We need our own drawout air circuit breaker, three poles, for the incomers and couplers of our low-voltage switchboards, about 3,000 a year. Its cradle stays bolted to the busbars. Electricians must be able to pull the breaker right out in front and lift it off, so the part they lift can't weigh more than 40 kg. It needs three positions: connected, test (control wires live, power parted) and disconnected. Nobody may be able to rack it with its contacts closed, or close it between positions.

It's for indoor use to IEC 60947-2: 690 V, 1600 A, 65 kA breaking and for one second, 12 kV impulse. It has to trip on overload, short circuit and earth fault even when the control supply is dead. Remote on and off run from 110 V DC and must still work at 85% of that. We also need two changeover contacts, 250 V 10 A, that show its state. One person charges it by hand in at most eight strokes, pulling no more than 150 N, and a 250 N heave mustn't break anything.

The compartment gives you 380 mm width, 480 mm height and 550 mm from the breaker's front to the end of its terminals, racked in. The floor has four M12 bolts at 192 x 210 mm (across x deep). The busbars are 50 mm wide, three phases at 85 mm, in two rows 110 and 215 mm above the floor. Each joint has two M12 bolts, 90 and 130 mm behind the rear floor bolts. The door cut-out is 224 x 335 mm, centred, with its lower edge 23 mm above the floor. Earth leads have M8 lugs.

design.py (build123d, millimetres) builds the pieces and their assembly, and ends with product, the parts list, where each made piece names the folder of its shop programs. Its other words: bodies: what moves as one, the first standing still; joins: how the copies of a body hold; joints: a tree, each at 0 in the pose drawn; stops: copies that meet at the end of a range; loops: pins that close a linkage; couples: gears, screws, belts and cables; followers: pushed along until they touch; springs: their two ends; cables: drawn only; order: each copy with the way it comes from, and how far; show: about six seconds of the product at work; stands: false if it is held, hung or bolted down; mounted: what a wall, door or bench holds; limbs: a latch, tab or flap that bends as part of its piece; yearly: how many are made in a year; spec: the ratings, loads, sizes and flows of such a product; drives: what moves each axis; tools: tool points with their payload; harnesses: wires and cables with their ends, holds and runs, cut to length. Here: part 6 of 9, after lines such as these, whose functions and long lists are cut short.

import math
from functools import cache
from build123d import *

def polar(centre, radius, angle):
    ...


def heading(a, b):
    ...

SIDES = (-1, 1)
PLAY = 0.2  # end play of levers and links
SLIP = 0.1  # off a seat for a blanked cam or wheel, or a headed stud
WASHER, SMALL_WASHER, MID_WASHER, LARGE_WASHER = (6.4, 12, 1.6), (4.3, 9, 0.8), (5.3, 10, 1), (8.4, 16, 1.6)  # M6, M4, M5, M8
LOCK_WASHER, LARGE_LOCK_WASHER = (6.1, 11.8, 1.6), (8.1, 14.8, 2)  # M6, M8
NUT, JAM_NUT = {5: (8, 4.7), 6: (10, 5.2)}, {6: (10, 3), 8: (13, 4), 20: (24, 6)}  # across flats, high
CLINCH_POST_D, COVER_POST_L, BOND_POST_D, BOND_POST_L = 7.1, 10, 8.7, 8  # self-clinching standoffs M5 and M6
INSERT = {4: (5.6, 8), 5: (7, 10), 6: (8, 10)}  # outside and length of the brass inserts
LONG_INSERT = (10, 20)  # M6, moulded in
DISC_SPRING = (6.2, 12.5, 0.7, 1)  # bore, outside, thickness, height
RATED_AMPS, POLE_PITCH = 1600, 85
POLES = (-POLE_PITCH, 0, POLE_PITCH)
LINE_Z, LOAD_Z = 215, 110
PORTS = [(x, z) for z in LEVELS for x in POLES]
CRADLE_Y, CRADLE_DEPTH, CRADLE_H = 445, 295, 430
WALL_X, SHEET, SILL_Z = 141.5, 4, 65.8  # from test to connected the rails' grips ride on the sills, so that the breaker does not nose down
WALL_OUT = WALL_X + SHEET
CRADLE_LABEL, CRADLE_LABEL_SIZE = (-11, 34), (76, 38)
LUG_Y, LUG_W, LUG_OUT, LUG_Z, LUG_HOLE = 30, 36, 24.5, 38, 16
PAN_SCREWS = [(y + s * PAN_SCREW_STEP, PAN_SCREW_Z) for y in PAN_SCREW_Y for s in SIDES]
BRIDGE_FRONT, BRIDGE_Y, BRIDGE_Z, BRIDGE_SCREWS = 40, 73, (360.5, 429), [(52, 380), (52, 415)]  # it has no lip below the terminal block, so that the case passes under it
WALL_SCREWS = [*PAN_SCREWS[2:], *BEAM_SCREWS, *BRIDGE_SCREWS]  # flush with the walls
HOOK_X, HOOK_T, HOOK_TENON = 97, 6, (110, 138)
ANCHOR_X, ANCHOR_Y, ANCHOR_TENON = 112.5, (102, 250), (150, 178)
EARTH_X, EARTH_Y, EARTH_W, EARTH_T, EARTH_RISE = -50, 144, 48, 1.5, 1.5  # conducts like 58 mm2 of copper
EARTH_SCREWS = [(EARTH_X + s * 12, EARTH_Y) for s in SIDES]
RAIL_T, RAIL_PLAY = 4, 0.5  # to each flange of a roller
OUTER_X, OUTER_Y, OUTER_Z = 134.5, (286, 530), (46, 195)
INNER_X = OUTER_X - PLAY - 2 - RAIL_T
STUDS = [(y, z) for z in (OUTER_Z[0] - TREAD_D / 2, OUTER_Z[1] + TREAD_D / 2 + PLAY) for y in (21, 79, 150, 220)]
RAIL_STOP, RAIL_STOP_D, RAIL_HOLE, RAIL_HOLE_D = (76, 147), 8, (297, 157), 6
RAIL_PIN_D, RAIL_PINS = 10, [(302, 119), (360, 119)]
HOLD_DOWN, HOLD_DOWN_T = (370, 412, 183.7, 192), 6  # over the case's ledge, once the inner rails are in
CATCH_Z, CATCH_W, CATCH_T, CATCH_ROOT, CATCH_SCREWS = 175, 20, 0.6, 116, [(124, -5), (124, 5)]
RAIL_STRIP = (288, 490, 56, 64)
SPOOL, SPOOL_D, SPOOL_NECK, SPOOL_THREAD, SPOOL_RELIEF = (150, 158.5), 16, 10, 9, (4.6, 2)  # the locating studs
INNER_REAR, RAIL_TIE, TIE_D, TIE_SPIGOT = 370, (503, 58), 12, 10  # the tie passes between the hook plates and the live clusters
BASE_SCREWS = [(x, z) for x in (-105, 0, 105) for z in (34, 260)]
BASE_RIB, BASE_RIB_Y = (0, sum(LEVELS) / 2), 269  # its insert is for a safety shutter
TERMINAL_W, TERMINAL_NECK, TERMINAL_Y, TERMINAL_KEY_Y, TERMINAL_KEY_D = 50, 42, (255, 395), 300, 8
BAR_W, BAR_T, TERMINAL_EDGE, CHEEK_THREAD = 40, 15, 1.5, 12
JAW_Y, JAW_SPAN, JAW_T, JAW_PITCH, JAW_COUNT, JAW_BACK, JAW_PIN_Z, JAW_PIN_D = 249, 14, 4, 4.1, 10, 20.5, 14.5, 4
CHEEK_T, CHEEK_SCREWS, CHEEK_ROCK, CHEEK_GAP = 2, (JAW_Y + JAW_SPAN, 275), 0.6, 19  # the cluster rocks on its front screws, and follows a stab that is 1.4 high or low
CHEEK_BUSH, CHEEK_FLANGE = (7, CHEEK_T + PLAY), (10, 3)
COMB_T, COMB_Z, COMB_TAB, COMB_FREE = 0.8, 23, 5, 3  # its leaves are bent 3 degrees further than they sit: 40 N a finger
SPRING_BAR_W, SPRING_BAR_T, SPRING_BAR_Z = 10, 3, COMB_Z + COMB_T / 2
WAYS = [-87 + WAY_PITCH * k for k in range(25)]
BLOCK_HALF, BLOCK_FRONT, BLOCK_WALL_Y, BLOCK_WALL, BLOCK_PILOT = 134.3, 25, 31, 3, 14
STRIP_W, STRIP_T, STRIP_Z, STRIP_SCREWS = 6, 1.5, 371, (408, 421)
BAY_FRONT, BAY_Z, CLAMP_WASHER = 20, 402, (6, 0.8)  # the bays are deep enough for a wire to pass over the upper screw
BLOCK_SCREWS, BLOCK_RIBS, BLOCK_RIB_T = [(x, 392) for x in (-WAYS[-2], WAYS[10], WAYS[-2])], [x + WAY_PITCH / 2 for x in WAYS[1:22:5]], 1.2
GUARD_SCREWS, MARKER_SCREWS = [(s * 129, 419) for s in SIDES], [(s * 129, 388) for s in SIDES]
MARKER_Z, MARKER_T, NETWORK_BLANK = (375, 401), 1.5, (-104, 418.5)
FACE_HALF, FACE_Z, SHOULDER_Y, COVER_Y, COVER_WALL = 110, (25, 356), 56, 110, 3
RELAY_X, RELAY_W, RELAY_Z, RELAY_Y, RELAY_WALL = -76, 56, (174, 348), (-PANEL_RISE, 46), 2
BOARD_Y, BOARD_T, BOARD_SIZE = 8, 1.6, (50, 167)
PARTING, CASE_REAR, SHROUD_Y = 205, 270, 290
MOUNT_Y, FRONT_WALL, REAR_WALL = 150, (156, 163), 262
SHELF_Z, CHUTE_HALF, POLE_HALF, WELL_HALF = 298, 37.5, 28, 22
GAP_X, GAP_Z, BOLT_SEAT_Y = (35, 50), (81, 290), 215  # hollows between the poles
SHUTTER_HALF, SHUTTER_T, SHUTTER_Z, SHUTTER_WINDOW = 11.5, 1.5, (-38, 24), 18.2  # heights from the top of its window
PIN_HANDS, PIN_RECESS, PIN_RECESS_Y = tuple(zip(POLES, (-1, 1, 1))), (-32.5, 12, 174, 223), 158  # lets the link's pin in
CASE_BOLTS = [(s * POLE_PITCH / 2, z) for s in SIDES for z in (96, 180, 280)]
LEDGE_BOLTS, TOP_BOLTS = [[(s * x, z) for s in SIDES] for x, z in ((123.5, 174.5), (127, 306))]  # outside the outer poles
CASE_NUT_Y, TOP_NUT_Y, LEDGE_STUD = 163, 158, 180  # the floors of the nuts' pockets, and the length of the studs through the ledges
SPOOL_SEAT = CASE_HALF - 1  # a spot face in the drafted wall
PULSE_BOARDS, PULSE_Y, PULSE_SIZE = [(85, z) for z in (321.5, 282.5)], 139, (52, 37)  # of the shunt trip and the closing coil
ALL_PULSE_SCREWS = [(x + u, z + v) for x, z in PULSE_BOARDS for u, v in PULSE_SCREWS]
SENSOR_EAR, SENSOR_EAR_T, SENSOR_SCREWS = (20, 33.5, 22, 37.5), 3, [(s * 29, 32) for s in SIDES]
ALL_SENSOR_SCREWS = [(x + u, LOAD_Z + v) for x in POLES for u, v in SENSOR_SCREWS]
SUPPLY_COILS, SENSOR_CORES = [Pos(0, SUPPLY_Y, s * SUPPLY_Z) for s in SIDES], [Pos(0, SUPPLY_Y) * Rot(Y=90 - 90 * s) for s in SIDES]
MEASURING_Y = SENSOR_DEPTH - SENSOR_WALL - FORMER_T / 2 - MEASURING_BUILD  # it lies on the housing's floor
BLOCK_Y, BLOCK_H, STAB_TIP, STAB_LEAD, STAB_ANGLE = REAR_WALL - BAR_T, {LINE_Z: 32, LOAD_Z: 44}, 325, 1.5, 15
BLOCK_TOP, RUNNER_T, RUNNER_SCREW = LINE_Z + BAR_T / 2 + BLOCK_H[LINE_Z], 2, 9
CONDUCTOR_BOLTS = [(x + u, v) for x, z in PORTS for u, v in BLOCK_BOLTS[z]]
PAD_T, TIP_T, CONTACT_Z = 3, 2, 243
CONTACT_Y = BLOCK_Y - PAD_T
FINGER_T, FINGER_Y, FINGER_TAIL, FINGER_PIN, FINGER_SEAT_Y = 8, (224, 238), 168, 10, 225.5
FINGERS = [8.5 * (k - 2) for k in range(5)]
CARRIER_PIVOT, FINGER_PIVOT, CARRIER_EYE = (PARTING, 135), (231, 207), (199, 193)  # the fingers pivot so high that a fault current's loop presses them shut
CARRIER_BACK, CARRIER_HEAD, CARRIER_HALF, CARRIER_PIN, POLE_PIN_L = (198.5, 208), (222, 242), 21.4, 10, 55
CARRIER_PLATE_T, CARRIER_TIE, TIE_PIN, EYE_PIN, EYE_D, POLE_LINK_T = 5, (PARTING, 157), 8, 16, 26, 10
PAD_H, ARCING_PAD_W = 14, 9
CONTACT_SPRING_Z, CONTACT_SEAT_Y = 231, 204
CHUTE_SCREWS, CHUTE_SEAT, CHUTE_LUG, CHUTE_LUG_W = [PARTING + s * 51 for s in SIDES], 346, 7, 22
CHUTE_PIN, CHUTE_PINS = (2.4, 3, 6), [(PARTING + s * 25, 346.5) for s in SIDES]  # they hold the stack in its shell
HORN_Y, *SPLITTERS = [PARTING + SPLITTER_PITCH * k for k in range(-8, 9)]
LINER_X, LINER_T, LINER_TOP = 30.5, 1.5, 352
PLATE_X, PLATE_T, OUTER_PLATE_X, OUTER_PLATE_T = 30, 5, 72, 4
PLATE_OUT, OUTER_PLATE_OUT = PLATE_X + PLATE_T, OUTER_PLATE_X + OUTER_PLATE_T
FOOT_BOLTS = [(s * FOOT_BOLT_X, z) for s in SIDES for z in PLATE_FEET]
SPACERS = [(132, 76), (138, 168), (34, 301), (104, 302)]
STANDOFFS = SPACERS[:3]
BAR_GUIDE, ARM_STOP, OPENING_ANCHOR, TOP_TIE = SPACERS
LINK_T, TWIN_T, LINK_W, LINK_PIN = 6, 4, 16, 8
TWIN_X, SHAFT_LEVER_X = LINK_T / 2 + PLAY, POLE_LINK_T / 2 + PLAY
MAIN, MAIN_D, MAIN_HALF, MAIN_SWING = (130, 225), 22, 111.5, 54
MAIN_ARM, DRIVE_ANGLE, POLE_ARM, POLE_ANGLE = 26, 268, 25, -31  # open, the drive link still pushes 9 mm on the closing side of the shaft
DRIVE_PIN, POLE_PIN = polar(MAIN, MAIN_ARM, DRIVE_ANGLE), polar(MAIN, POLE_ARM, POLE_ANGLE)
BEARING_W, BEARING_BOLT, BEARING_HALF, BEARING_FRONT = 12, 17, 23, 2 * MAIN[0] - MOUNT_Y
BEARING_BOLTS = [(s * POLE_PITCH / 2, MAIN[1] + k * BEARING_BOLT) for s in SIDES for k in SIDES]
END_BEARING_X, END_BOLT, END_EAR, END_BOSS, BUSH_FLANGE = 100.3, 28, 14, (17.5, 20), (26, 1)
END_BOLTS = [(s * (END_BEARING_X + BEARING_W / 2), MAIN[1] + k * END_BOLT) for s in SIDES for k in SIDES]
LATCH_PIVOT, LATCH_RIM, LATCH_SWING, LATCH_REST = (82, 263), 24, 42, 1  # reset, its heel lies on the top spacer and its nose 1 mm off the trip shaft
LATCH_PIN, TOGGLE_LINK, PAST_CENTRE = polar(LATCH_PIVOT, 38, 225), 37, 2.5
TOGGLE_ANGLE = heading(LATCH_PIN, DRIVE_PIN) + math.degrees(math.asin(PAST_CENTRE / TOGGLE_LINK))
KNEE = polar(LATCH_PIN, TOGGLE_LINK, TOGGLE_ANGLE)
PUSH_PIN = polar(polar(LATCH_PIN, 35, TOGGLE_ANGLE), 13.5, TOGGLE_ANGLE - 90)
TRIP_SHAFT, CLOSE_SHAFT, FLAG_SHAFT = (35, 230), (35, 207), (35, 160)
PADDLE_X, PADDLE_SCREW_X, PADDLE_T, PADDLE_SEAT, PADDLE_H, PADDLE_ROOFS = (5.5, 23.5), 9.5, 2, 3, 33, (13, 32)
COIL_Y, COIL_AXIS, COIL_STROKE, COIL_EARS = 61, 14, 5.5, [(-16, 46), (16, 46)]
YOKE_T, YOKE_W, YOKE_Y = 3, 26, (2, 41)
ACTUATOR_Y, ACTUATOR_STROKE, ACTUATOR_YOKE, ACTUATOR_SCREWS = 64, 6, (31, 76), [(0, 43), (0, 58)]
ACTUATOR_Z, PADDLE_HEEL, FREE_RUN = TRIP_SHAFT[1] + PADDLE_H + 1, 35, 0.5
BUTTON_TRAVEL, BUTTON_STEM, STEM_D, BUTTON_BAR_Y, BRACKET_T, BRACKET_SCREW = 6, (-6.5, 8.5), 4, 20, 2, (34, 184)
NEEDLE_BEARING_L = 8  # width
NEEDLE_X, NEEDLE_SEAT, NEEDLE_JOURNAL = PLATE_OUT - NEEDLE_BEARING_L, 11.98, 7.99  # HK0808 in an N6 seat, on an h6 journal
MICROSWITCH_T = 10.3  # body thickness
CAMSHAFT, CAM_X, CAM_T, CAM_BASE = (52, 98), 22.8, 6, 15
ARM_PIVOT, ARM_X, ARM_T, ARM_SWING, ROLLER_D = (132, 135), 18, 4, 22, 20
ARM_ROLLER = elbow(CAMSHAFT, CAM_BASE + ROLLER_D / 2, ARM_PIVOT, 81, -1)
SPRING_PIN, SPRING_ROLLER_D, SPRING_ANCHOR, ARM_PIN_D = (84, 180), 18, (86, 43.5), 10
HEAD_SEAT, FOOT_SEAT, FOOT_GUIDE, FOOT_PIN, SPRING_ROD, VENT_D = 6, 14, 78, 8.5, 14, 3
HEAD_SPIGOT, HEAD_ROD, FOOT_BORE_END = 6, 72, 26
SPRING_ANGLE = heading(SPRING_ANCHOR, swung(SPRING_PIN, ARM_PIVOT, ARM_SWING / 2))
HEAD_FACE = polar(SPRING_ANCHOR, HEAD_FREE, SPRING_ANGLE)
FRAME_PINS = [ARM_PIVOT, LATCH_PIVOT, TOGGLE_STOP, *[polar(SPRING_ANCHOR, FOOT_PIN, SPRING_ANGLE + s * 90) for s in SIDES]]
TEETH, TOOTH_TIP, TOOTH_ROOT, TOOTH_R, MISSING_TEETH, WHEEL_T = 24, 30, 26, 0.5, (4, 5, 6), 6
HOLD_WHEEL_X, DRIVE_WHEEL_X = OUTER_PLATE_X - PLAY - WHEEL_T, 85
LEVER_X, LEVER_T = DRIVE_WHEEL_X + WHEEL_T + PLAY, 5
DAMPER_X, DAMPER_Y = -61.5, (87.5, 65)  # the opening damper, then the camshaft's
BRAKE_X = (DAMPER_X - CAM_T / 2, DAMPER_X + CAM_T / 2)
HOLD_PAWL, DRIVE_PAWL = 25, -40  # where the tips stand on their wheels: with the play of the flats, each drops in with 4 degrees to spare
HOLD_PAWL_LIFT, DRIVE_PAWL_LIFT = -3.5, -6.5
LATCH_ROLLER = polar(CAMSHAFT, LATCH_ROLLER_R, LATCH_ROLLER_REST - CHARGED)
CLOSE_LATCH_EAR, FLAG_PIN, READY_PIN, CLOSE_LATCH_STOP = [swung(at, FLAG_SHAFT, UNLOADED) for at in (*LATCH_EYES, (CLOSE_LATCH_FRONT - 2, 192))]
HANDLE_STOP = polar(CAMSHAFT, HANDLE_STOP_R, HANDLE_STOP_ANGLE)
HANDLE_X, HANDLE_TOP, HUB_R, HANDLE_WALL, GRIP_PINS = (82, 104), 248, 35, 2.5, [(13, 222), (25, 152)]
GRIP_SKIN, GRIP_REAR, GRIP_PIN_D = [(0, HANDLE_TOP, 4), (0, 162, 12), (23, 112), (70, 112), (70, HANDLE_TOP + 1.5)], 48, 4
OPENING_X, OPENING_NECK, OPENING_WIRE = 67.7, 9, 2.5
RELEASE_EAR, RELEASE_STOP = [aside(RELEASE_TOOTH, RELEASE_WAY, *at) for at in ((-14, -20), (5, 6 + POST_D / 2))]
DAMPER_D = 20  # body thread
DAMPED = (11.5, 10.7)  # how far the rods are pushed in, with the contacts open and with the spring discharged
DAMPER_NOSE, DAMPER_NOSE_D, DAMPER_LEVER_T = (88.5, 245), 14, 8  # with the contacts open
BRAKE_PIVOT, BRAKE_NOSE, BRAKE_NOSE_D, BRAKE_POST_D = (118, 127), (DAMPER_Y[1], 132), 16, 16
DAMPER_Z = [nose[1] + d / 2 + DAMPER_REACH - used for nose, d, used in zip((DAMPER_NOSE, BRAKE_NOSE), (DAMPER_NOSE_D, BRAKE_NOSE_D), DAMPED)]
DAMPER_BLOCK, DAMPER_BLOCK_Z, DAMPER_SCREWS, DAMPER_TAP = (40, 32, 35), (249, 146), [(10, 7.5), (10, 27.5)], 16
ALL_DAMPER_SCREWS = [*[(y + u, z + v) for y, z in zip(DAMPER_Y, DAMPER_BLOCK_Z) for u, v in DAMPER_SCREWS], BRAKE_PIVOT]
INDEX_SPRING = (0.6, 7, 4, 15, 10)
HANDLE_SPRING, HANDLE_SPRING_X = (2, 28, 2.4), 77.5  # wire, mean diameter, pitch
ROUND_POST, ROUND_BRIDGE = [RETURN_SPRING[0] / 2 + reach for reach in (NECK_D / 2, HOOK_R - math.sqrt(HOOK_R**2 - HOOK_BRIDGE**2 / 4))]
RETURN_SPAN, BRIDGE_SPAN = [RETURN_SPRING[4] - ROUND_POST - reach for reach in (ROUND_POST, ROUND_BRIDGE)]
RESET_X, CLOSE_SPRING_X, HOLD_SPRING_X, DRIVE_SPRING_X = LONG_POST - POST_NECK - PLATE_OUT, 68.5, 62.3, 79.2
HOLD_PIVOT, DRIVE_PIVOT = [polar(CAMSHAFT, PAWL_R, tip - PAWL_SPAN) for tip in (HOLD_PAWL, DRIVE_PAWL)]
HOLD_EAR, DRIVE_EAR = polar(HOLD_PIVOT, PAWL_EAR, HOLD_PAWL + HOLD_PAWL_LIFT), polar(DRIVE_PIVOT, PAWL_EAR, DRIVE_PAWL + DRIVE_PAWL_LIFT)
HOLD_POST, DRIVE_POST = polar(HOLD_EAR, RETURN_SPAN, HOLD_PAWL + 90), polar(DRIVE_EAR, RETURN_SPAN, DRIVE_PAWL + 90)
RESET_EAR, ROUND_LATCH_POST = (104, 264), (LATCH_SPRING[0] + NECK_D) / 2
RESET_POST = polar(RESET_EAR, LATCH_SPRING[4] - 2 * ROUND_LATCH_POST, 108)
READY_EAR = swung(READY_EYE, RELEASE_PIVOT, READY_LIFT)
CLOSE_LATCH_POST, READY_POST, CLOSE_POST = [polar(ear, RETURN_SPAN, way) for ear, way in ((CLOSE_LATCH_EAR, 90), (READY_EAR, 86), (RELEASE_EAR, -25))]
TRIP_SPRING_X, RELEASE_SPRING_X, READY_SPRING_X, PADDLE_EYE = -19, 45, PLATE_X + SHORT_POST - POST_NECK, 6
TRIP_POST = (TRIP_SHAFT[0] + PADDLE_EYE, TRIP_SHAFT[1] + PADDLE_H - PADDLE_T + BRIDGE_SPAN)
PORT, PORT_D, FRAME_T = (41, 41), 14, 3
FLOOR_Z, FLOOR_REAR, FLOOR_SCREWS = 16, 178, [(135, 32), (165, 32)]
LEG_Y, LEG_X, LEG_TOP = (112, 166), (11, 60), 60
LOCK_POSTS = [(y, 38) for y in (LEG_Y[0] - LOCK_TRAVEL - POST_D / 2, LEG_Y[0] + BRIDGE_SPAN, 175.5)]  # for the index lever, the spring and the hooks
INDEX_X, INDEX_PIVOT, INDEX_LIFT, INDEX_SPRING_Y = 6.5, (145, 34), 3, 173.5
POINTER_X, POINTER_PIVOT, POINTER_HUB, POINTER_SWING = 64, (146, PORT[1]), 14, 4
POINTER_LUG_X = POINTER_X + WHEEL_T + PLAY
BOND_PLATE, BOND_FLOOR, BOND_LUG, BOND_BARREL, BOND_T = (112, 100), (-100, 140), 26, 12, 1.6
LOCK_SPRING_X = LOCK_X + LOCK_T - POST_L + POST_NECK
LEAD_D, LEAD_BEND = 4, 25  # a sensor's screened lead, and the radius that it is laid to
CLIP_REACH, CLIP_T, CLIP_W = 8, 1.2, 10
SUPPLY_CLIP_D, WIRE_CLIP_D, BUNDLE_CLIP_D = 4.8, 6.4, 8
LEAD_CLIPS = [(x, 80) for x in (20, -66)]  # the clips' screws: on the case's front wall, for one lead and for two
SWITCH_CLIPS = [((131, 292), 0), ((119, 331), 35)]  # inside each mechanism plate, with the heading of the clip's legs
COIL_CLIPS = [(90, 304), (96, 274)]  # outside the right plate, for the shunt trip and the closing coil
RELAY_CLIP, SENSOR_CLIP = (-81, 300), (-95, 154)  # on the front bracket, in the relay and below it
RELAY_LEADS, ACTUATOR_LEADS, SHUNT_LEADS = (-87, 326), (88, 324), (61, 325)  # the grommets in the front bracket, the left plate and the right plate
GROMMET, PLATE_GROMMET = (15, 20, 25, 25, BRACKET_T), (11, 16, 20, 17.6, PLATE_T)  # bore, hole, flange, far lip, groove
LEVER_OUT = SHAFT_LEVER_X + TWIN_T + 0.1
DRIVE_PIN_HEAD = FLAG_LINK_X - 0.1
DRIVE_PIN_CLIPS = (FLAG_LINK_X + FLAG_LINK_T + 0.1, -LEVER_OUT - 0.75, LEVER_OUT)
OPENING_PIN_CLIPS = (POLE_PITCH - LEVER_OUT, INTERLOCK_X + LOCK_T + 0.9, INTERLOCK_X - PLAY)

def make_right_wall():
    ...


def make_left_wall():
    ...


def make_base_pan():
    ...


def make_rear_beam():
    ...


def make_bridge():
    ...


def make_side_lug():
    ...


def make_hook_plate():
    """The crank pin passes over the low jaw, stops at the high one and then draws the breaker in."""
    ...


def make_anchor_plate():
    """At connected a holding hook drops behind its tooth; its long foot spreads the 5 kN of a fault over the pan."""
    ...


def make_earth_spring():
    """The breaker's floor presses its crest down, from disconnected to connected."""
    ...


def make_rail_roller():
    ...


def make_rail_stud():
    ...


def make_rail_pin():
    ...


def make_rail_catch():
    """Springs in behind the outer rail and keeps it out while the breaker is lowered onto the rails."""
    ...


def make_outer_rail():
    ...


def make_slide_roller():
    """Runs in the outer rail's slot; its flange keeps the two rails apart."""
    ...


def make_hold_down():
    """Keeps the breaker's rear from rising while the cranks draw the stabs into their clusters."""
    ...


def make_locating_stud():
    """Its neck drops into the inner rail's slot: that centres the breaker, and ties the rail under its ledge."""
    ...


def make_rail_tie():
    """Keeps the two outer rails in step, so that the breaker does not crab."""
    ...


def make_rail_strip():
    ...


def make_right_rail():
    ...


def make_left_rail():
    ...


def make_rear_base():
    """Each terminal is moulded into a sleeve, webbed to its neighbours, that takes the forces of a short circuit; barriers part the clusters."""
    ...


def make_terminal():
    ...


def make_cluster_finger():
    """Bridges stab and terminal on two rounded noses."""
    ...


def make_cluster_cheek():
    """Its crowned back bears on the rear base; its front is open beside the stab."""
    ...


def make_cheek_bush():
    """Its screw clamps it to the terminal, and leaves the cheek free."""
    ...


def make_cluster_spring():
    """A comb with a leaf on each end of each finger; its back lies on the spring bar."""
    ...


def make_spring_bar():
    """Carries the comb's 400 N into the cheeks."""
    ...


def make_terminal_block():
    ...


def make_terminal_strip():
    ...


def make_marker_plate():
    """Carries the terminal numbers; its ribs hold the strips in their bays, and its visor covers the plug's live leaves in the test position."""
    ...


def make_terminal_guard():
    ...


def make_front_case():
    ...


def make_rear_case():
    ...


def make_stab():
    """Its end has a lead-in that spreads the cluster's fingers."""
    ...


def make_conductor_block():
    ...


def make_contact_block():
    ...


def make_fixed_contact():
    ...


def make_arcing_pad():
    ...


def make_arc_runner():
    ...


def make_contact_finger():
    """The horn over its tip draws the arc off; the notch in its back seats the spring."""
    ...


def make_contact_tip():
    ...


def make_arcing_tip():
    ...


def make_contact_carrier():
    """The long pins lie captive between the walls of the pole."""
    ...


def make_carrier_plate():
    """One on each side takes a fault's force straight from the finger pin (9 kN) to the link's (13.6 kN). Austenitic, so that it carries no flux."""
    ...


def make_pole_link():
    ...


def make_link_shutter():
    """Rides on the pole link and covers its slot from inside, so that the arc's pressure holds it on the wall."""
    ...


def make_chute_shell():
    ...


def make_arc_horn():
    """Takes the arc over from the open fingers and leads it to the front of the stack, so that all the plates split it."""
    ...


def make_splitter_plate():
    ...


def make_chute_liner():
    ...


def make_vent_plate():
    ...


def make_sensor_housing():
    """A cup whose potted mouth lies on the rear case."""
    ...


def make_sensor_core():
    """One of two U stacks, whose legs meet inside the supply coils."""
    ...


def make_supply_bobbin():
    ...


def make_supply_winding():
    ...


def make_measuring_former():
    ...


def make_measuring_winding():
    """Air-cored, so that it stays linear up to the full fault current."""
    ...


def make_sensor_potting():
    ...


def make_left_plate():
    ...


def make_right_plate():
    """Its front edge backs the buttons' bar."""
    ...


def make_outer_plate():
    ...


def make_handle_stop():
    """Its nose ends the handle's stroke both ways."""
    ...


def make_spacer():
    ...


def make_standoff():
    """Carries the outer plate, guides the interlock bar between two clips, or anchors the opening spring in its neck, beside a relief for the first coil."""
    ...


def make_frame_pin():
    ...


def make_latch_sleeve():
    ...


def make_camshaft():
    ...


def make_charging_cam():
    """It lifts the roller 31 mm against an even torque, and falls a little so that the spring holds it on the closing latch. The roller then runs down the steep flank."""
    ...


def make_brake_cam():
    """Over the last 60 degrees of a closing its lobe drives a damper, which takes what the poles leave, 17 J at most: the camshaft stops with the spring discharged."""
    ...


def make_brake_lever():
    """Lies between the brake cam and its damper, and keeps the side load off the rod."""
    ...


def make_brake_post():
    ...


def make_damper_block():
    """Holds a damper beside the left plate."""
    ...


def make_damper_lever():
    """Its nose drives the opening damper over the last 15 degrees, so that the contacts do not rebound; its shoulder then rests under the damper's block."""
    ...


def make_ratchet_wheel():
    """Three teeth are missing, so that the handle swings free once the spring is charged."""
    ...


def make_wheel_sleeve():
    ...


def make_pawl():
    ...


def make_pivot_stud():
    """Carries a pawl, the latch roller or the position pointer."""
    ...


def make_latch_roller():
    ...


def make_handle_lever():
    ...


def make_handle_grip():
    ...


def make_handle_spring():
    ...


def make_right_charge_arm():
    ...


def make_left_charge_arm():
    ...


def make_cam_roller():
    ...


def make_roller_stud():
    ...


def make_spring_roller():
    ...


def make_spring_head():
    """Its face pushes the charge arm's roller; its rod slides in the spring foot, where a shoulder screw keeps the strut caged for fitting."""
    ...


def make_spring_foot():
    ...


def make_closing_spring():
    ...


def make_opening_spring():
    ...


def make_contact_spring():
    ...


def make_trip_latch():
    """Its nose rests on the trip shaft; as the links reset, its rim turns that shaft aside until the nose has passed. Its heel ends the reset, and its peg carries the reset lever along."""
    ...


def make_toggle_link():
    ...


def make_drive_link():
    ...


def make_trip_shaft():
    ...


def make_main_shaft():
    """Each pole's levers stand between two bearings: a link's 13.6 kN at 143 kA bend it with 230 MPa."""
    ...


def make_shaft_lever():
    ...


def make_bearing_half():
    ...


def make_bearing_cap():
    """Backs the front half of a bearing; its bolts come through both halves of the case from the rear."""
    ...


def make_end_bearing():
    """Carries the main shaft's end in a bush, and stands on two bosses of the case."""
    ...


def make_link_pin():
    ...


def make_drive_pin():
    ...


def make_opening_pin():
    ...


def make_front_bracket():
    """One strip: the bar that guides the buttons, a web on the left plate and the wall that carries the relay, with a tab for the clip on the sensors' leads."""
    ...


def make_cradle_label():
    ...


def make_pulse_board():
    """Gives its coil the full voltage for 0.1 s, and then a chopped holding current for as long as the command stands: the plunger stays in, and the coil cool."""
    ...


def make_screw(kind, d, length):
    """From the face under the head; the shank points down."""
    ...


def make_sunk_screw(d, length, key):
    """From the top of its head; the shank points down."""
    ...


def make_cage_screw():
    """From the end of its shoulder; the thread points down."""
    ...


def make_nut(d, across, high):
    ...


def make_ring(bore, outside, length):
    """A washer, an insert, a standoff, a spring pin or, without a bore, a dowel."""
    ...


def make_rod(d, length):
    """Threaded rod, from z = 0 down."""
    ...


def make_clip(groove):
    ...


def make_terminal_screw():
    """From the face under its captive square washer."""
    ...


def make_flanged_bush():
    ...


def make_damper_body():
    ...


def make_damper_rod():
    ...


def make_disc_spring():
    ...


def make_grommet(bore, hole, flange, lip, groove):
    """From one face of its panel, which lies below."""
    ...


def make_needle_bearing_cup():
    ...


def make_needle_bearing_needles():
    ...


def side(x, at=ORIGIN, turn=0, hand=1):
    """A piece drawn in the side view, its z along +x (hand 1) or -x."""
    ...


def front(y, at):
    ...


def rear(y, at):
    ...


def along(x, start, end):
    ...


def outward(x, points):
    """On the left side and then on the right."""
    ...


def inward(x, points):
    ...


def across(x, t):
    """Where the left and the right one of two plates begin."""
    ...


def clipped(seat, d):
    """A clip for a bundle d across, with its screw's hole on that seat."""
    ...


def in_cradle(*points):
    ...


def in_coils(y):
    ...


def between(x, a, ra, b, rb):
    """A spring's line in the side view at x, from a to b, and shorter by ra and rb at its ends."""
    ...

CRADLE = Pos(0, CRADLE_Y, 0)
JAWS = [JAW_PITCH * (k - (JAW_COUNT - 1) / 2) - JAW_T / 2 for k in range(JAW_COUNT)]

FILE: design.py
ALL_FINGERS = [x + u for x in POLES for u in FINGERS]
CHEEK_SEATS = [CRADLE * side(x + s * TERMINAL_NECK / 2, (y, z), hand=s) for s in SIDES for x, z in PORTS for y in CHEEK_SCREWS]
EARTH_BOLTS = [(s * (WALL_OUT + LUG_HOLE), CRADLE_Y + LUG_Y) for s in SIDES]
CATCHES = [CRADLE * Pos(s * WALL_X, 0, CATCH_Z) * Rot(Y=90 + 90 * s) for s in SIDES]
SENSORS = [Pos(x, CASE_REAR, LOAD_Z) for x in POLES]
LINK_WAY = heading(POLE_PIN, CARRIER_EYE)
LINK_EDGE = polar(POLE_PIN, LINK_W / 2, LINK_WAY + 90)
SHUTTER_REST = (FRONT_WALL[1] + SLIP, LINK_EDGE[1] + (FRONT_WALL[1] + SLIP - LINK_EDGE[0]) * math.tan(math.radians(LINK_WAY)))  # where each hangs on its link
SHUTTERS = [front(SHUTTER_REST[0] + SHUTTER_T, (x, SHUTTER_REST[1])) for x in POLES]
DAMPERS, DAMPER_BLOCKS = [[Pos(DAMPER_X, y, z) for y, z in zip(DAMPER_Y, heights)] for heights in (DAMPER_Z, DAMPER_BLOCK_Z)]
NEEDLES = [*outward(NEEDLE_X, [TRIP_SHAFT]), *[side(x - NEEDLE_BEARING_L, CLOSE_SHAFT) for x in (PLATE_OUT, OUTER_PLATE_OUT)]]
ACTUATOR = side(-PLATE_X, (ACTUATOR_Y, ACTUATOR_Z))
COILS = [side(x, (COIL_Y, shaft[1] + PADDLE_H), 90 - 90 * hand, hand) for x, hand, shaft in ((PLATE_X, -1, TRIP_SHAFT), (PLATE_OUT, 1, CLOSE_SHAFT))]
BOBBINS = in_coils(YOKE_Y[0] + YOKE_T)
BONDS = [side(-PLATE_OUT, BOND_PLATE, -90, -1), Pos(*BOND_FLOOR, FLOOR_Z + BOND_POST_L) * Rot(Z=heading(BOND_FLOOR, (-PLATE_OUT - BOND_BARREL / 2, BOND_PLATE[0])))]
SWITCH_X = PLATE_X - MICROSWITCH_T
CASE_SEATS = [front(FRONT_WALL[0], at) * Rot(Z=-90) for at in LEAD_CLIPS]
WIRE_SEATS = [side(s * PLATE_X, at, turn, -s) for s in SIDES for at, turn in SWITCH_CLIPS] + [side(PLATE_OUT, at, -90) for at in COIL_CLIPS]

SUPPLY_SEAT, SENSOR_SEAT = front(RELAY_Y[1], RELAY_CLIP), front(RELAY_Y[1], SENSOR_CLIP) * Rot(Z=180)
CLIP_SEATS = [*WIRE_SEATS, SUPPLY_SEAT, SENSOR_SEAT]
RETURNS = {  # what each return spring pulls: the body that anchors it, and its line
    "trip shaft": ("breaker", between(TRIP_SPRING_X, TRIP_POST, -ROUND_POST, polar(TRIP_POST, BRIDGE_SPAN, -90), -ROUND_BRIDGE)),
    "closing shaft": ("breaker", between(RELEASE_SPRING_X, CLOSE_POST, -ROUND_POST, RELEASE_EAR, -ROUND_POST)),
    "closing latch": ("breaker", between(CLOSE_SPRING_X, CLOSE_LATCH_POST, -ROUND_POST, CLOSE_LATCH_EAR, -ROUND_POST)),
    "holding pawl": ("breaker", between(HOLD_SPRING_X, HOLD_POST, -ROUND_POST, HOLD_EAR, -ROUND_POST)),
    "driving pawl": ("handle", between(DRIVE_SPRING_X, DRIVE_POST, -ROUND_POST, DRIVE_EAR, -ROUND_POST)),
    "closing pawl": ("breaker", between(READY_SPRING_X, READY_POST, -ROUND_POST, READY_EAR, -ROUND_POST)),
    "lock plate": ("breaker", between(LOCK_SPRING_X, (LEG_Y[0], LOCK_POSTS[1][1]), -ROUND_BRIDGE, LOCK_POSTS[1], -ROUND_POST))}
OPENING_LINE = between(OPENING_X, OPENING_ANCHOR, -(OPENING_NECK + OPENING_WIRE) / 2, DRIVE_PIN, -(LINK_PIN + OPENING_WIRE) / 2)
LATCH_LINE = between(RESET_X, RESET_POST, -ROUND_LATCH_POST, RESET_EAR, -ROUND_LATCH_POST)
CLOSING_LINE = between(0, SPRING_ANCHOR, FOOT_SEAT, HEAD_FACE, HEAD_SEAT)
INDEX_LINE = (INDEX_X + FRAME_T / 2, (INDEX_SPRING_Y, FLOOR_Z + FRAME_T), (INDEX_SPRING_Y, FLOOR_Z + FRAME_T + INDEX_SPRING[4]))

if __name__ == "__main__":
    assembly = Compound(children=[
        CRADLE * make_base_pan(),  # Base pan-1
        CRADLE * Pos(*CRADLE_LABEL, SHEET) * make_cradle_label(),  # Cradle label-1
        CRADLE * Pos(-WALL_X, 0) * make_left_wall(),  # Left wall-1
        CRADLE * Pos(WALL_X, 0) * make_right_wall(),  # Right wall-1
        CRADLE * make_rear_beam(),  # Rear beam-1
        CRADLE * make_bridge(),  # Bridge-1
        *[CRADLE * Pos(s * WALL_OUT, LUG_Y) * Rot(Z=90 - 90 * s) * make_side_lug() for s in SIDES],  # Side lug
        *[p * make_screw("ISO7380", 6, 16) for p in outward(WALL_OUT + SHEET, in_cradle(*PAN_SCREWS[:2]))],  # Pan screw
        *[p * make_nut(6, *JAM_NUT[6]) for p in inward(WALL_X - SHEET, in_cradle(*PAN_SCREWS[:2]))],  # Pan nut
        *[p * make_sunk_screw(4, 8, 2.5) for p in outward(WALL_OUT, in_cradle(*WALL_SCREWS))],  # Wall screw
        *[Pos(*at, LUG_Z) * make_ring(*LARGE_WASHER) for at in EARTH_BOLTS],  # Earth washer
        *[Pos(*at, LUG_Z + LARGE_WASHER[2]) * make_ring(*LARGE_LOCK_WASHER) for at in EARTH_BOLTS],  # Earth bolt washer
        *[Pos(*at, LUG_Z + LARGE_WASHER[2] + LARGE_LOCK_WASHER[2]) * make_screw("ISO4017", 8, 20) for at in EARTH_BOLTS],  # Earth bolt
        *[Pos(*at, LUG_Z - SHEET - JAM_NUT[8][1]) * Rot(Z=90) * make_nut(8, *JAM_NUT[8]) for at in EARTH_BOLTS],  # Earth nut
        *[CRADLE * side(x) * make_hook_plate() for x in across(HOOK_X, HOOK_T)],  # Hook plate
        *[CRADLE * side(x) * make_anchor_plate() for x in across(ANCHOR_X, HOOK_T)],  # Anchor plate
        CRADLE * Pos(EARTH_X, EARTH_Y) * make_earth_spring(),  # Earth spring-1
        *[CRADLE * Pos(*at, SHEET + EARTH_T) * make_ring(*WASHER) for at in EARTH_SCREWS],  # Earth spring washer
        *[CRADLE * Pos(*at, SHEET + EARTH_T + WASHER[2]) * make_ring(*LOCK_WASHER) for at in EARTH_SCREWS],  # Earth spring lock washer
        *[CRADLE * Pos(*at, SHEET + EARTH_T + LOCK_WASHER[2] + WASHER[2]) * make_screw("ISO7380", 6, 8) for at in EARTH_SCREWS],  # Earth spring screw
        *[p * make_rail_stud() for p in inward(WALL_X, in_cradle(*STUDS))],  # Rail stud
        *[p * make_rail_roller() for p in inward(WALL_X, in_cradle(*STUDS))],  # Rail roller
        *[p * make_rail_catch() for p in CATCHES],  # Rail catch
        *[p * side(CATCH_T, at) * make_screw("ISO7380", 3, 4) for p in CATCHES for at in CATCH_SCREWS],  # Catch screw
        *[p * make_screw("ISO7380", RAIL_STOP_D, 10) for p in outward(WALL_OUT, in_cradle(RAIL_STOP))],  # Rail stop
        *[side(x, (OUTER_Y[0], OUTER_Z[0])) * make_outer_rail() for x in across(OUTER_X, RAIL_T)],  # Outer rail
        *[side(x, RAIL_STRIP[::2]) * make_rail_strip() for x in across(OUTER_X + RAIL_T, 2)],  # Rail strip
        *[side(x, HOLD_DOWN[::2]) * make_hold_down() for x in across(OUTER_X - HOLD_DOWN_T, HOLD_DOWN_T)],  # Hold down
        side(0, RAIL_TIE) * make_rail_tie(),  # Rail tie-1
        Pos(-INNER_X, 0) * make_left_rail(),  # Left rail-1
        Pos(INNER_X, 0) * make_right_rail(),  # Right rail-1
        *[p * make_rail_pin() for p in outward(INNER_X + RAIL_T, RAIL_PINS)],  # Rail pin
        *[p * make_slide_roller() for p in outward(INNER_X + RAIL_T, RAIL_PINS)],  # Slide roller

        CRADLE * make_rear_base(),  # Rear base-1
        *[CRADLE * front(CRADLE_DEPTH - SHEET, at) * make_ring(6, *INSERT[6]) for at in BASE_SCREWS],  # Base insert
        CRADLE * rear(BASE_RIB_Y, BASE_RIB) * make_ring(6, *INSERT[6]),  # Shutter insert-1
        *[CRADLE * rear(CRADLE_DEPTH, at) * make_screw("ISO7380", 6, 12) for at in BASE_SCREWS],  # Base screw
        *[CRADLE * Pos(x, TERMINAL_Y[0], z) * make_terminal() for x, z in PORTS],  # Terminal
        *[CRADLE * side(x + u, (JAW_Y, z + s * JAW_PIN_Z), 90 - 90 * s) * make_cluster_finger() for x, z in PORTS for u in JAWS for s in SIDES],  # Cluster finger
        *[CRADLE * side(x + u, (JAW_Y, z)) * make_cluster_cheek() for x, z in PORTS for u in across(TERMINAL_NECK / 2, CHEEK_T)],  # Cluster cheek
        *[CRADLE * side(x - 22.5, (JAW_Y, z + s * JAW_PIN_Z)) * make_ring(2.4, JAW_PIN_D, 45) for x, z in PORTS for s in SIDES],  # Cluster pin
        *[CRADLE * Pos(x, JAW_Y, z + s * COMB_Z) * Rot(Y=90 - 90 * s) * make_cluster_spring() for x, z in PORTS for s in SIDES],  # Cluster spring
        *[CRADLE * Pos(x, JAW_Y, z + s * SPRING_BAR_Z) * Rot(Y=90 - 90 * s) * make_spring_bar() for x, z in PORTS for s in SIDES],  # Spring bar
        *[p * make_cheek_bush() for p in CHEEK_SEATS],  # Cheek bush
        *[p * Pos(Z=CHEEK_FLANGE[1]) * make_screw("ISO4017", 5, 10) for p in CHEEK_SEATS],  # Cheek screw

        CRADLE * make_terminal_block(),  # Terminal block-1
        *[CRADLE * rear(BRIDGE_Y + SHEET, at) * make_screw("TAPPING", 4.2, 16) for at in BLOCK_SCREWS],  # Block screw
        *[CRADLE * Pos(x, 0) * make_terminal_strip() for x in WAYS],  # Terminal strip
        *[CRADLE * front(BLOCK_WALL_Y - STRIP_T, (x, z)) * make_terminal_screw() for x in WAYS for z in STRIP_SCREWS],  # Terminal screw
        CRADLE * Pos(0, BLOCK_FRONT) * make_marker_plate(),  # Marker plate-1
        CRADLE * front(BAY_FRONT, (0, MARKER_Z[1])) * make_terminal_guard(),  # Terminal guard-1
        *[CRADLE * front(y - MARKER_T, at) * make_screw("TAPPING", 2.9, 9.5) for y, screws in ((BAY_FRONT, GUARD_SCREWS), (BLOCK_FRONT, MARKER_SCREWS)) for at in screws],  # Guard screw

        Location() * make_front_case(),  # Front case-1
        Location() * make_rear_case(),  # Rear case-1
        *[face(y, at) * Rot(Z=30) * make_nut(6, *NUT[6]) for face, y, bolts in ((front, CASE_NUT_Y, CASE_BOLTS), (front, COVER_Y - WASHER[2], LEDGE_BOLTS), (rear, CASE_REAR + WASHER[2], LEDGE_BOLTS)) for at in bolts],  # Case nut
        *[rear(BOLT_SEAT_Y, at) * make_ring(*WASHER) for at in CASE_BOLTS],  # Case washer
        *[rear(BOLT_SEAT_Y + WASHER[2], at) * make_screw("ISO4762", 6, 60) for at in CASE_BOLTS],  # Case bolt
        *[face(y, at) * make_ring(*WASHER) for face, y in ((rear, CASE_REAR), (front, COVER_Y)) for at in LEDGE_BOLTS],  # Ledge washer
        *[rear((COVER_Y + CASE_REAR + LEDGE_STUD) / 2, at) * make_rod(6, LEDGE_STUD) for at in LEDGE_BOLTS],  # Ledge stud
        *[front(TOP_NUT_Y, at) * Rot(Z=30) * make_nut(5, *NUT[5]) for at in TOP_BOLTS],  # Top nut
        *[rear(CASE_REAR, at) * make_ring(*MID_WASHER) for at in TOP_BOLTS],  # Top washer
        *[rear(CASE_REAR + MID_WASHER[2], at) * make_screw("ISO4762", 5, 120) for at in TOP_BOLTS],  # Top bolt
        *[Pos(x, BLOCK_Y, z) * make_stab() for x, z in PORTS],  # Stab
        *[Pos(x, BLOCK_Y, LINE_Z + BAR_T / 2) * make_contact_block() for x in POLES],  # Contact block
        *[Pos(x, BLOCK_Y, LOAD_Z + BAR_T / 2) * make_conductor_block() for x in POLES],  # Conductor block
        *[rear(CASE_REAR, at) * make_ring(*WASHER) for at in CONDUCTOR_BOLTS],  # Conductor washer
        *[rear(CASE_REAR + WASHER[2], at) * make_disc_spring() for at in CONDUCTOR_BOLTS],  # Conical washer
        *[rear(CASE_REAR + WASHER[2] + DISC_SPRING[3], at) * make_screw("ISO4762", 6, 25) for at in CONDUCTOR_BOLTS],  # Conductor bolt
        *[front(BLOCK_Y, (x + s * (BAR_W + ARCING_PAD_W) / 4, CONTACT_Z)) * make_fixed_contact() for x in POLES for s in SIDES],  # Fixed contact
        *[front(BLOCK_Y, (x, CONTACT_Z)) * make_arcing_pad() for x in POLES],  # Arcing pad
        *[Pos(x, BLOCK_Y, BLOCK_TOP) * make_arc_runner() for x in POLES],  # Arc runner
        *[Pos(x, BLOCK_Y + RUNNER_SCREW, BLOCK_TOP + RUNNER_T) * make_screw("ISO7045", 4, 10) for x in POLES],  # Runner screw
        *[Pos(x, 0) * make_contact_carrier() for x in POLES],  # Contact carrier
        *[side(x - POLE_PIN_L / 2, CARRIER_PIVOT) * make_ring(0, CARRIER_PIN, POLE_PIN_L) for x in POLES],  # Carrier pin
        *[side(x + u, CARRIER_EYE) * make_carrier_plate() for x in POLES for u in across(CARRIER_HALF, CARRIER_PLATE_T)],  # Carrier plate
        *[side(x - POLE_PIN_L / 2, CARRIER_TIE) * make_ring(0, TIE_PIN, POLE_PIN_L) for x in POLES],  # Tie pin
        *[side(x - POLE_PIN_L / 2, CARRIER_EYE) * make_ring(0, EYE_PIN, POLE_PIN_L) for x in POLES],  # Eye pin
        *[side(x - POLE_PIN_L / 2, FINGER_PIVOT) * make_ring(0, FINGER_PIN, POLE_PIN_L) for x in POLES],  # Finger pin
        *[side(x - FINGER_T / 2, FINGER_PIVOT) * make_contact_finger() for x in ALL_FINGERS],  # Contact finger
        *[front(CONTACT_Y, (x, CONTACT_Z)) * make_contact_tip() for x in ALL_FINGERS if x not in POLES],  # Contact tip
        *[front(CONTACT_Y, (x, CONTACT_Z)) * make_arcing_tip() for x in POLES],  # Arcing tip
        *[rear(CONTACT_SEAT_Y, (x, CONTACT_SPRING_Z)) * make_contact_spring() for x in ALL_FINGERS],  # Contact spring
        *[side(x - POLE_LINK_T / 2, POLE_PIN, LINK_WAY) * make_pole_link() for x in POLES],  # Pole link
        *[side(x - hand * LEVER_OUT, POLE_PIN, hand=hand) * make_link_pin() for x, hand in PIN_HANDS],  # Link pin
        *[side(x + hand * LEVER_OUT, POLE_PIN, 90, hand) * make_clip(6) for x, hand in PIN_HANDS],  # Link pin clip
        *[p * make_link_shutter() for p in SHUTTERS],  # Link shutter
        *[Pos(x, 0) * make_chute_shell() for x in POLES],  # Chute shell
        *[front(y, (x, SHELF_Z)) * make_splitter_plate() for x in POLES for y in SPLITTERS],  # Splitter plate
        *[Pos(x, 0) * make_arc_horn() for x in POLES],  # Arc horn
        *[side(x + u, (PARTING, SHELF_Z)) * make_chute_liner() for x in POLES for u in across(LINER_X, LINER_T)],  # Chute liner
        *[Pos(x, PARTING, LINER_TOP) * make_vent_plate() for x in POLES],  # Vent plate
        *[Pos(x, 0) * p * make_ring(*CHUTE_PIN) for x in POLES for p in outward(LINER_X - PLAY, CHUTE_PINS)],  # Chute pin
        *[Pos(x, y, CHUTE_SEAT - INSERT[5][1]) * make_ring(5, *INSERT[5]) for y in CHUTE_SCREWS for x in POLES],  # Chute insert
        *[Pos(x, y, CHUTE_SEAT + CHUTE_LUG) * make_screw("ISO7045", 5, 16) for y in CHUTE_SCREWS for x in POLES],  # Chute screw
        *[p * make_sensor_housing() for p in SENSORS],  # Sensor housing
        *[p * place * make_sensor_core() for p in SENSORS for place in SENSOR_CORES],  # Sensor core
        *[p * place * make_supply_bobbin() for p in SENSORS for place in SUPPLY_COILS],  # Supply bobbin
        *[p * place * make_supply_winding() for p in SENSORS for place in SUPPLY_COILS],  # Supply winding
        *[p * Pos(0, MEASURING_Y) * make_measuring_former() for p in SENSORS],  # Measuring former
        *[p * Pos(0, MEASURING_Y) * make_measuring_winding() for p in SENSORS],  # Measuring winding
        *[p * make_sensor_potting() for p in SENSORS],  # Sensor potting
        *[front(CASE_REAR, at) * make_ring(4, *INSERT[4]) for at in ALL_SENSOR_SCREWS],  # Sensor insert
        *[rear(CASE_REAR + SENSOR_EAR_T, at) * make_screw("ISO7045", 4, 10) for at in ALL_SENSOR_SCREWS],  # Sensor screw
        clipped(CASE_SEATS[0], LEAD_D),  # Lead clip-1
        *[clipped(p, BUNDLE_CLIP_D) for p in (CASE_SEATS[1], SENSOR_SEAT)],  # Bundle clip
        *[front(FRONT_WALL[0] - 2 * CLIP_T - PLAY, at) * make_screw("TAPPING", 3.5, 9.5) for at in LEAD_CLIPS],  # Clip screw
        *[p * make_ring(6, *INSERT[6]) for p in inward(SPOOL_SEAT, [SPOOL])],  # Stud insert
        *[p * make_locating_stud() for p in outward(0, [SPOOL])],  # Locating stud
        *[front(PULSE_Y, at) * make_pulse_board() for at in PULSE_BOARDS],  # Pulse board
        *[front(PULSE_Y - BOARD_T, at) * make_screw("TAPPING", 2.9, 9.5) for at in ALL_PULSE_SCREWS],  # Pulse board screw

        Pos(-PLATE_X, 0) * make_left_plate(),  # Left plate-1
        Pos(PLATE_X, 0) * make_right_plate(),  # Right plate-1
        Pos(OUTER_PLATE_X, 0) * make_outer_plate(),  # Outer plate-1
        Location() * make_front_bracket(),  # Front bracket-1
        rear(RELAY_Y[1] + BRACKET_T, RELAY_LEADS) * make_grommet(*GROMMET),  # Grommet-1
        *[side(s * PLATE_X, at, hand=-s) * make_grommet(*PLATE_GROMMET) for s, at in zip(SIDES, (ACTUATOR_LEADS, SHUNT_LEADS))],  # Plate grommet
        *[side(0, at) * make_spacer() for at in SPACERS],  # Spacer
        *[side(0, at) * make_standoff() for at in STANDOFFS],  # Standoff
        *[side(-PLATE_OUT - BRACKET_T * (at == OPENING_ANCHOR), at, hand=-1) * make_screw("ISO4762", 6, 16) for at in SPACERS],  # Left plate screw
        side(PLATE_OUT, TOP_TIE) * make_screw("ISO4762", 6, 16),  # Right plate screw-1
        *[side(OUTER_PLATE_OUT, at) * make_screw("ISO7380", 6, 12) for at in STANDOFFS[:2]],  # Outer plate screw
        side(-PLATE_OUT - BRACKET_T, BRACKET_SCREW, hand=-1) * make_screw("ISO7045", 4, 6),  # Bracket screw-1
        *[rear(MOUNT_Y, at) * make_ring(6, *INSERT[6]) for at in FOOT_BOLTS],  # Mechanism insert
        *[front(MOUNT_Y - PLATE_T, at) * make_screw("ISO4762", 6, 14) for at in FOOT_BOLTS],  # Mechanism bolt
        *[side(0, at) * make_frame_pin() for at in FRAME_PINS],  # Frame pin
        *[side(x, LATCH_PIVOT) * make_latch_sleeve() for x in (-PLATE_X, TWIN_X)],  # Latch sleeve
        *[p * make_flanged_bush() for p in inward(PLATE_X, [CAMSHAFT])],  # Camshaft bush
        side(0, CAMSHAFT) * make_camshaft(),  # Camshaft-1
        *[side(x, CAMSHAFT) * make_charging_cam() for x in across(CAM_X, CAM_T)],  # Charging cam
        *[side(x, CAMSHAFT) * make_ratchet_wheel() for x in (HOLD_WHEEL_X, DRIVE_WHEEL_X)],  # Ratchet wheel
        side(HOLD_WHEEL_X + WHEEL_T, CAMSHAFT) * make_wheel_sleeve(),  # Wheel sleeve-1

        side(LEVER_X + LEVER_T + PLAY, CAMSHAFT) * make_clip(12),  # Camshaft clip-1
        side(BRAKE_X[0] - PLAY, CAMSHAFT, hand=-1) * make_clip(12),  # Camshaft clip-2
        side(BRAKE_X[0], CAMSHAFT) * make_brake_cam(),  # Brake cam-1
        side(BRAKE_X[0], BRAKE_PIVOT) * make_brake_lever(),  # Brake lever-1
        side(-PLATE_OUT, BRAKE_PIVOT, hand=-1) * make_brake_post(),  # Brake post-1
        side(BRAKE_X[0] - PLAY, BRAKE_PIVOT, 90, -1) * make_clip(8),  # Brake clip-1
        *[p * make_damper_block() for p in DAMPER_BLOCKS],  # Damper block
        *[side(-PLATE_X, at) * make_sunk_screw(6, 16, 4) for at in ALL_DAMPER_SCREWS],  # Damper screw
        *[p * Rot(X=180) * make_damper_body() for p in DAMPERS],  # Damper body
        *[p * Pos(Z=pushed) * Rot(X=180) * make_damper_rod() for p, pushed in zip(DAMPERS, (0, DAMPED[1]))],  # Damper rod
        *[p * Pos(Z=DAMPER_BLOCK[2]) * make_nut(DAMPER_D, *JAM_NUT[DAMPER_D]) for p in DAMPER_BLOCKS],  # Damper nut
        side(HOLD_WHEEL_X - PLAY - WHEEL_T, LATCH_ROLLER) * make_latch_roller(),  # Latch roller-1
        side(HOLD_WHEEL_X, HOLD_PIVOT, HOLD_PAWL + HOLD_PAWL_LIFT) * make_pawl(),  # Pawl-1
        side(DRIVE_WHEEL_X, DRIVE_PIVOT, DRIVE_PAWL + DRIVE_PAWL_LIFT) * make_pawl(),  # Pawl-2
        *[side(x, at, hand=-1) * make_pivot_stud() for x, at in ((OUTER_PLATE_X, HOLD_PIVOT), (LEVER_X, DRIVE_PIVOT), (HOLD_WHEEL_X, LATCH_ROLLER), (POINTER_LUG_X, POINTER_PIVOT))],  # Pivot stud
        side(LEVER_X, CAMSHAFT) * make_handle_lever(),  # Handle lever-1
        Location() * make_handle_grip(),  # Handle grip-1
        *[side(HANDLE_X[0], at) * make_ring(2.4, GRIP_PIN_D, 22) for at in GRIP_PINS],  # Grip pin
        side(OUTER_PLATE_OUT, HANDLE_STOP) * make_handle_stop(),  # Handle stop-1
        side(HANDLE_SPRING_X, CAMSHAFT) * make_handle_spring(),  # Handle spring-1
        Pos(-ARM_X, 0) * make_left_charge_arm(),  # Left charge arm-1
        Pos(ARM_X, 0) * make_right_charge_arm(),  # Right charge arm-1
        *[p * make_roller_stud() for p in outward(ARM_X + ARM_T, [ARM_ROLLER])],  # Roller stud
        *[p * make_cam_roller() for p in outward(ARM_X + ARM_T + PLAY, [ARM_ROLLER])],  # Cam roller
        side(-22.5, PUSH_PIN) * make_ring(0, ARM_PIN_D, 45),  # Push pin-1
        side(-22.5, SPRING_PIN) * make_ring(0, ARM_PIN_D, 45),  # Head pin-1
        side(0, SPRING_PIN) * make_spring_roller(),  # Spring roller-1
        along(0, HEAD_FACE, SPRING_ANCHOR) * make_spring_head(),  # Spring head-1
        along(0, SPRING_ANCHOR, HEAD_FACE) * make_spring_foot(),  # Spring foot-1
        along(0, polar(SPRING_ANCHOR, FOOT_BORE_END, SPRING_ANGLE), HEAD_FACE) * make_cage_screw(),  # Cage screw-1
        along(*CLOSING_LINE) * make_closing_spring(),  # Closing spring-1
        side(-LINK_T / 2, LATCH_PIVOT) * make_trip_latch(),  # Trip latch-1
        *[side(x, LATCH_PIN, TOGGLE_ANGLE) * make_toggle_link() for x in across(TWIN_X, TWIN_T)],  # Toggle link
        *[side(-7, at) * make_ring(0, LINK_PIN, 14) for at in (LATCH_PIN, KNEE)],  # Toggle pin
        side(-LINK_T / 2, KNEE, heading(KNEE, DRIVE_PIN)) * make_drive_link(),  # Drive link-1
        side(0, MAIN) * make_main_shaft(),  # Main shaft-1
        *[side(x + u, MAIN) * make_shaft_lever() for x in POLES for u in across(SHAFT_LEVER_X, TWIN_T)],  # Shaft lever
        side(DAMPER_X - DAMPER_LEVER_T / 2, MAIN, MAIN_SWING) * make_damper_lever(),  # Damper lever-1
        *[side(s * POLE_PITCH / 2, MAIN, turn) * make_bearing_half() for turn in (0, 180) for s in SIDES],  # Bearing half
        *[front(BEARING_FRONT, (s * POLE_PITCH / 2, MAIN[1])) * make_bearing_cap() for s in SIDES],  # Bearing cap
        *[rear(BOLT_SEAT_Y, at) * make_ring(*WASHER) for at in BEARING_BOLTS],  # Bearing washer
        *[rear(BOLT_SEAT_Y + WASHER[2], at) * make_screw("ISO4762", 6, 120) for at in BEARING_BOLTS],  # Bearing bolt
        *[side(s * (END_BEARING_X + BEARING_W / 2), MAIN) * make_end_bearing() for s in SIDES],  # End bearing
        *[p * make_flanged_bush() for p in inward(END_BEARING_X, [MAIN])],  # End bush
        *[rear(MAIN[0], at) * make_ring(6, *LONG_INSERT) for at in END_BOLTS],  # End insert
        *[front(MAIN[0] - END_EAR, at) * make_screw("ISO4762", 6, 30) for at in END_BOLTS],  # End bolt
        side(DRIVE_PIN_HEAD, DRIVE_PIN) * make_drive_pin(),  # Drive pin-1
        *[side(x, DRIVE_PIN, DRIVE_ANGLE - 180) * make_clip(6) for x in DRIVE_PIN_CLIPS],  # Drive pin clip
        side(POLE_PITCH + LEVER_OUT, DRIVE_PIN, hand=-1) * make_opening_pin(),  # Opening pin-1
        *[side(x, DRIVE_PIN, DRIVE_ANGLE - 180, -1) * make_clip(6) for x in OPENING_PIN_CLIPS],  # Opening pin clip
        along(*OPENING_LINE) * Rot(0, 0, 90) * make_opening_spring(),  # Opening spring-1
        side(0, TRIP_SHAFT) * make_trip_shaft(),  # Trip shaft-1
        *[p * make_needle_bearing_cup() for p in NEEDLES],  # Needle cup
        *[p * make_needle_bearing_needles() for p in NEEDLES],  # Needle cage
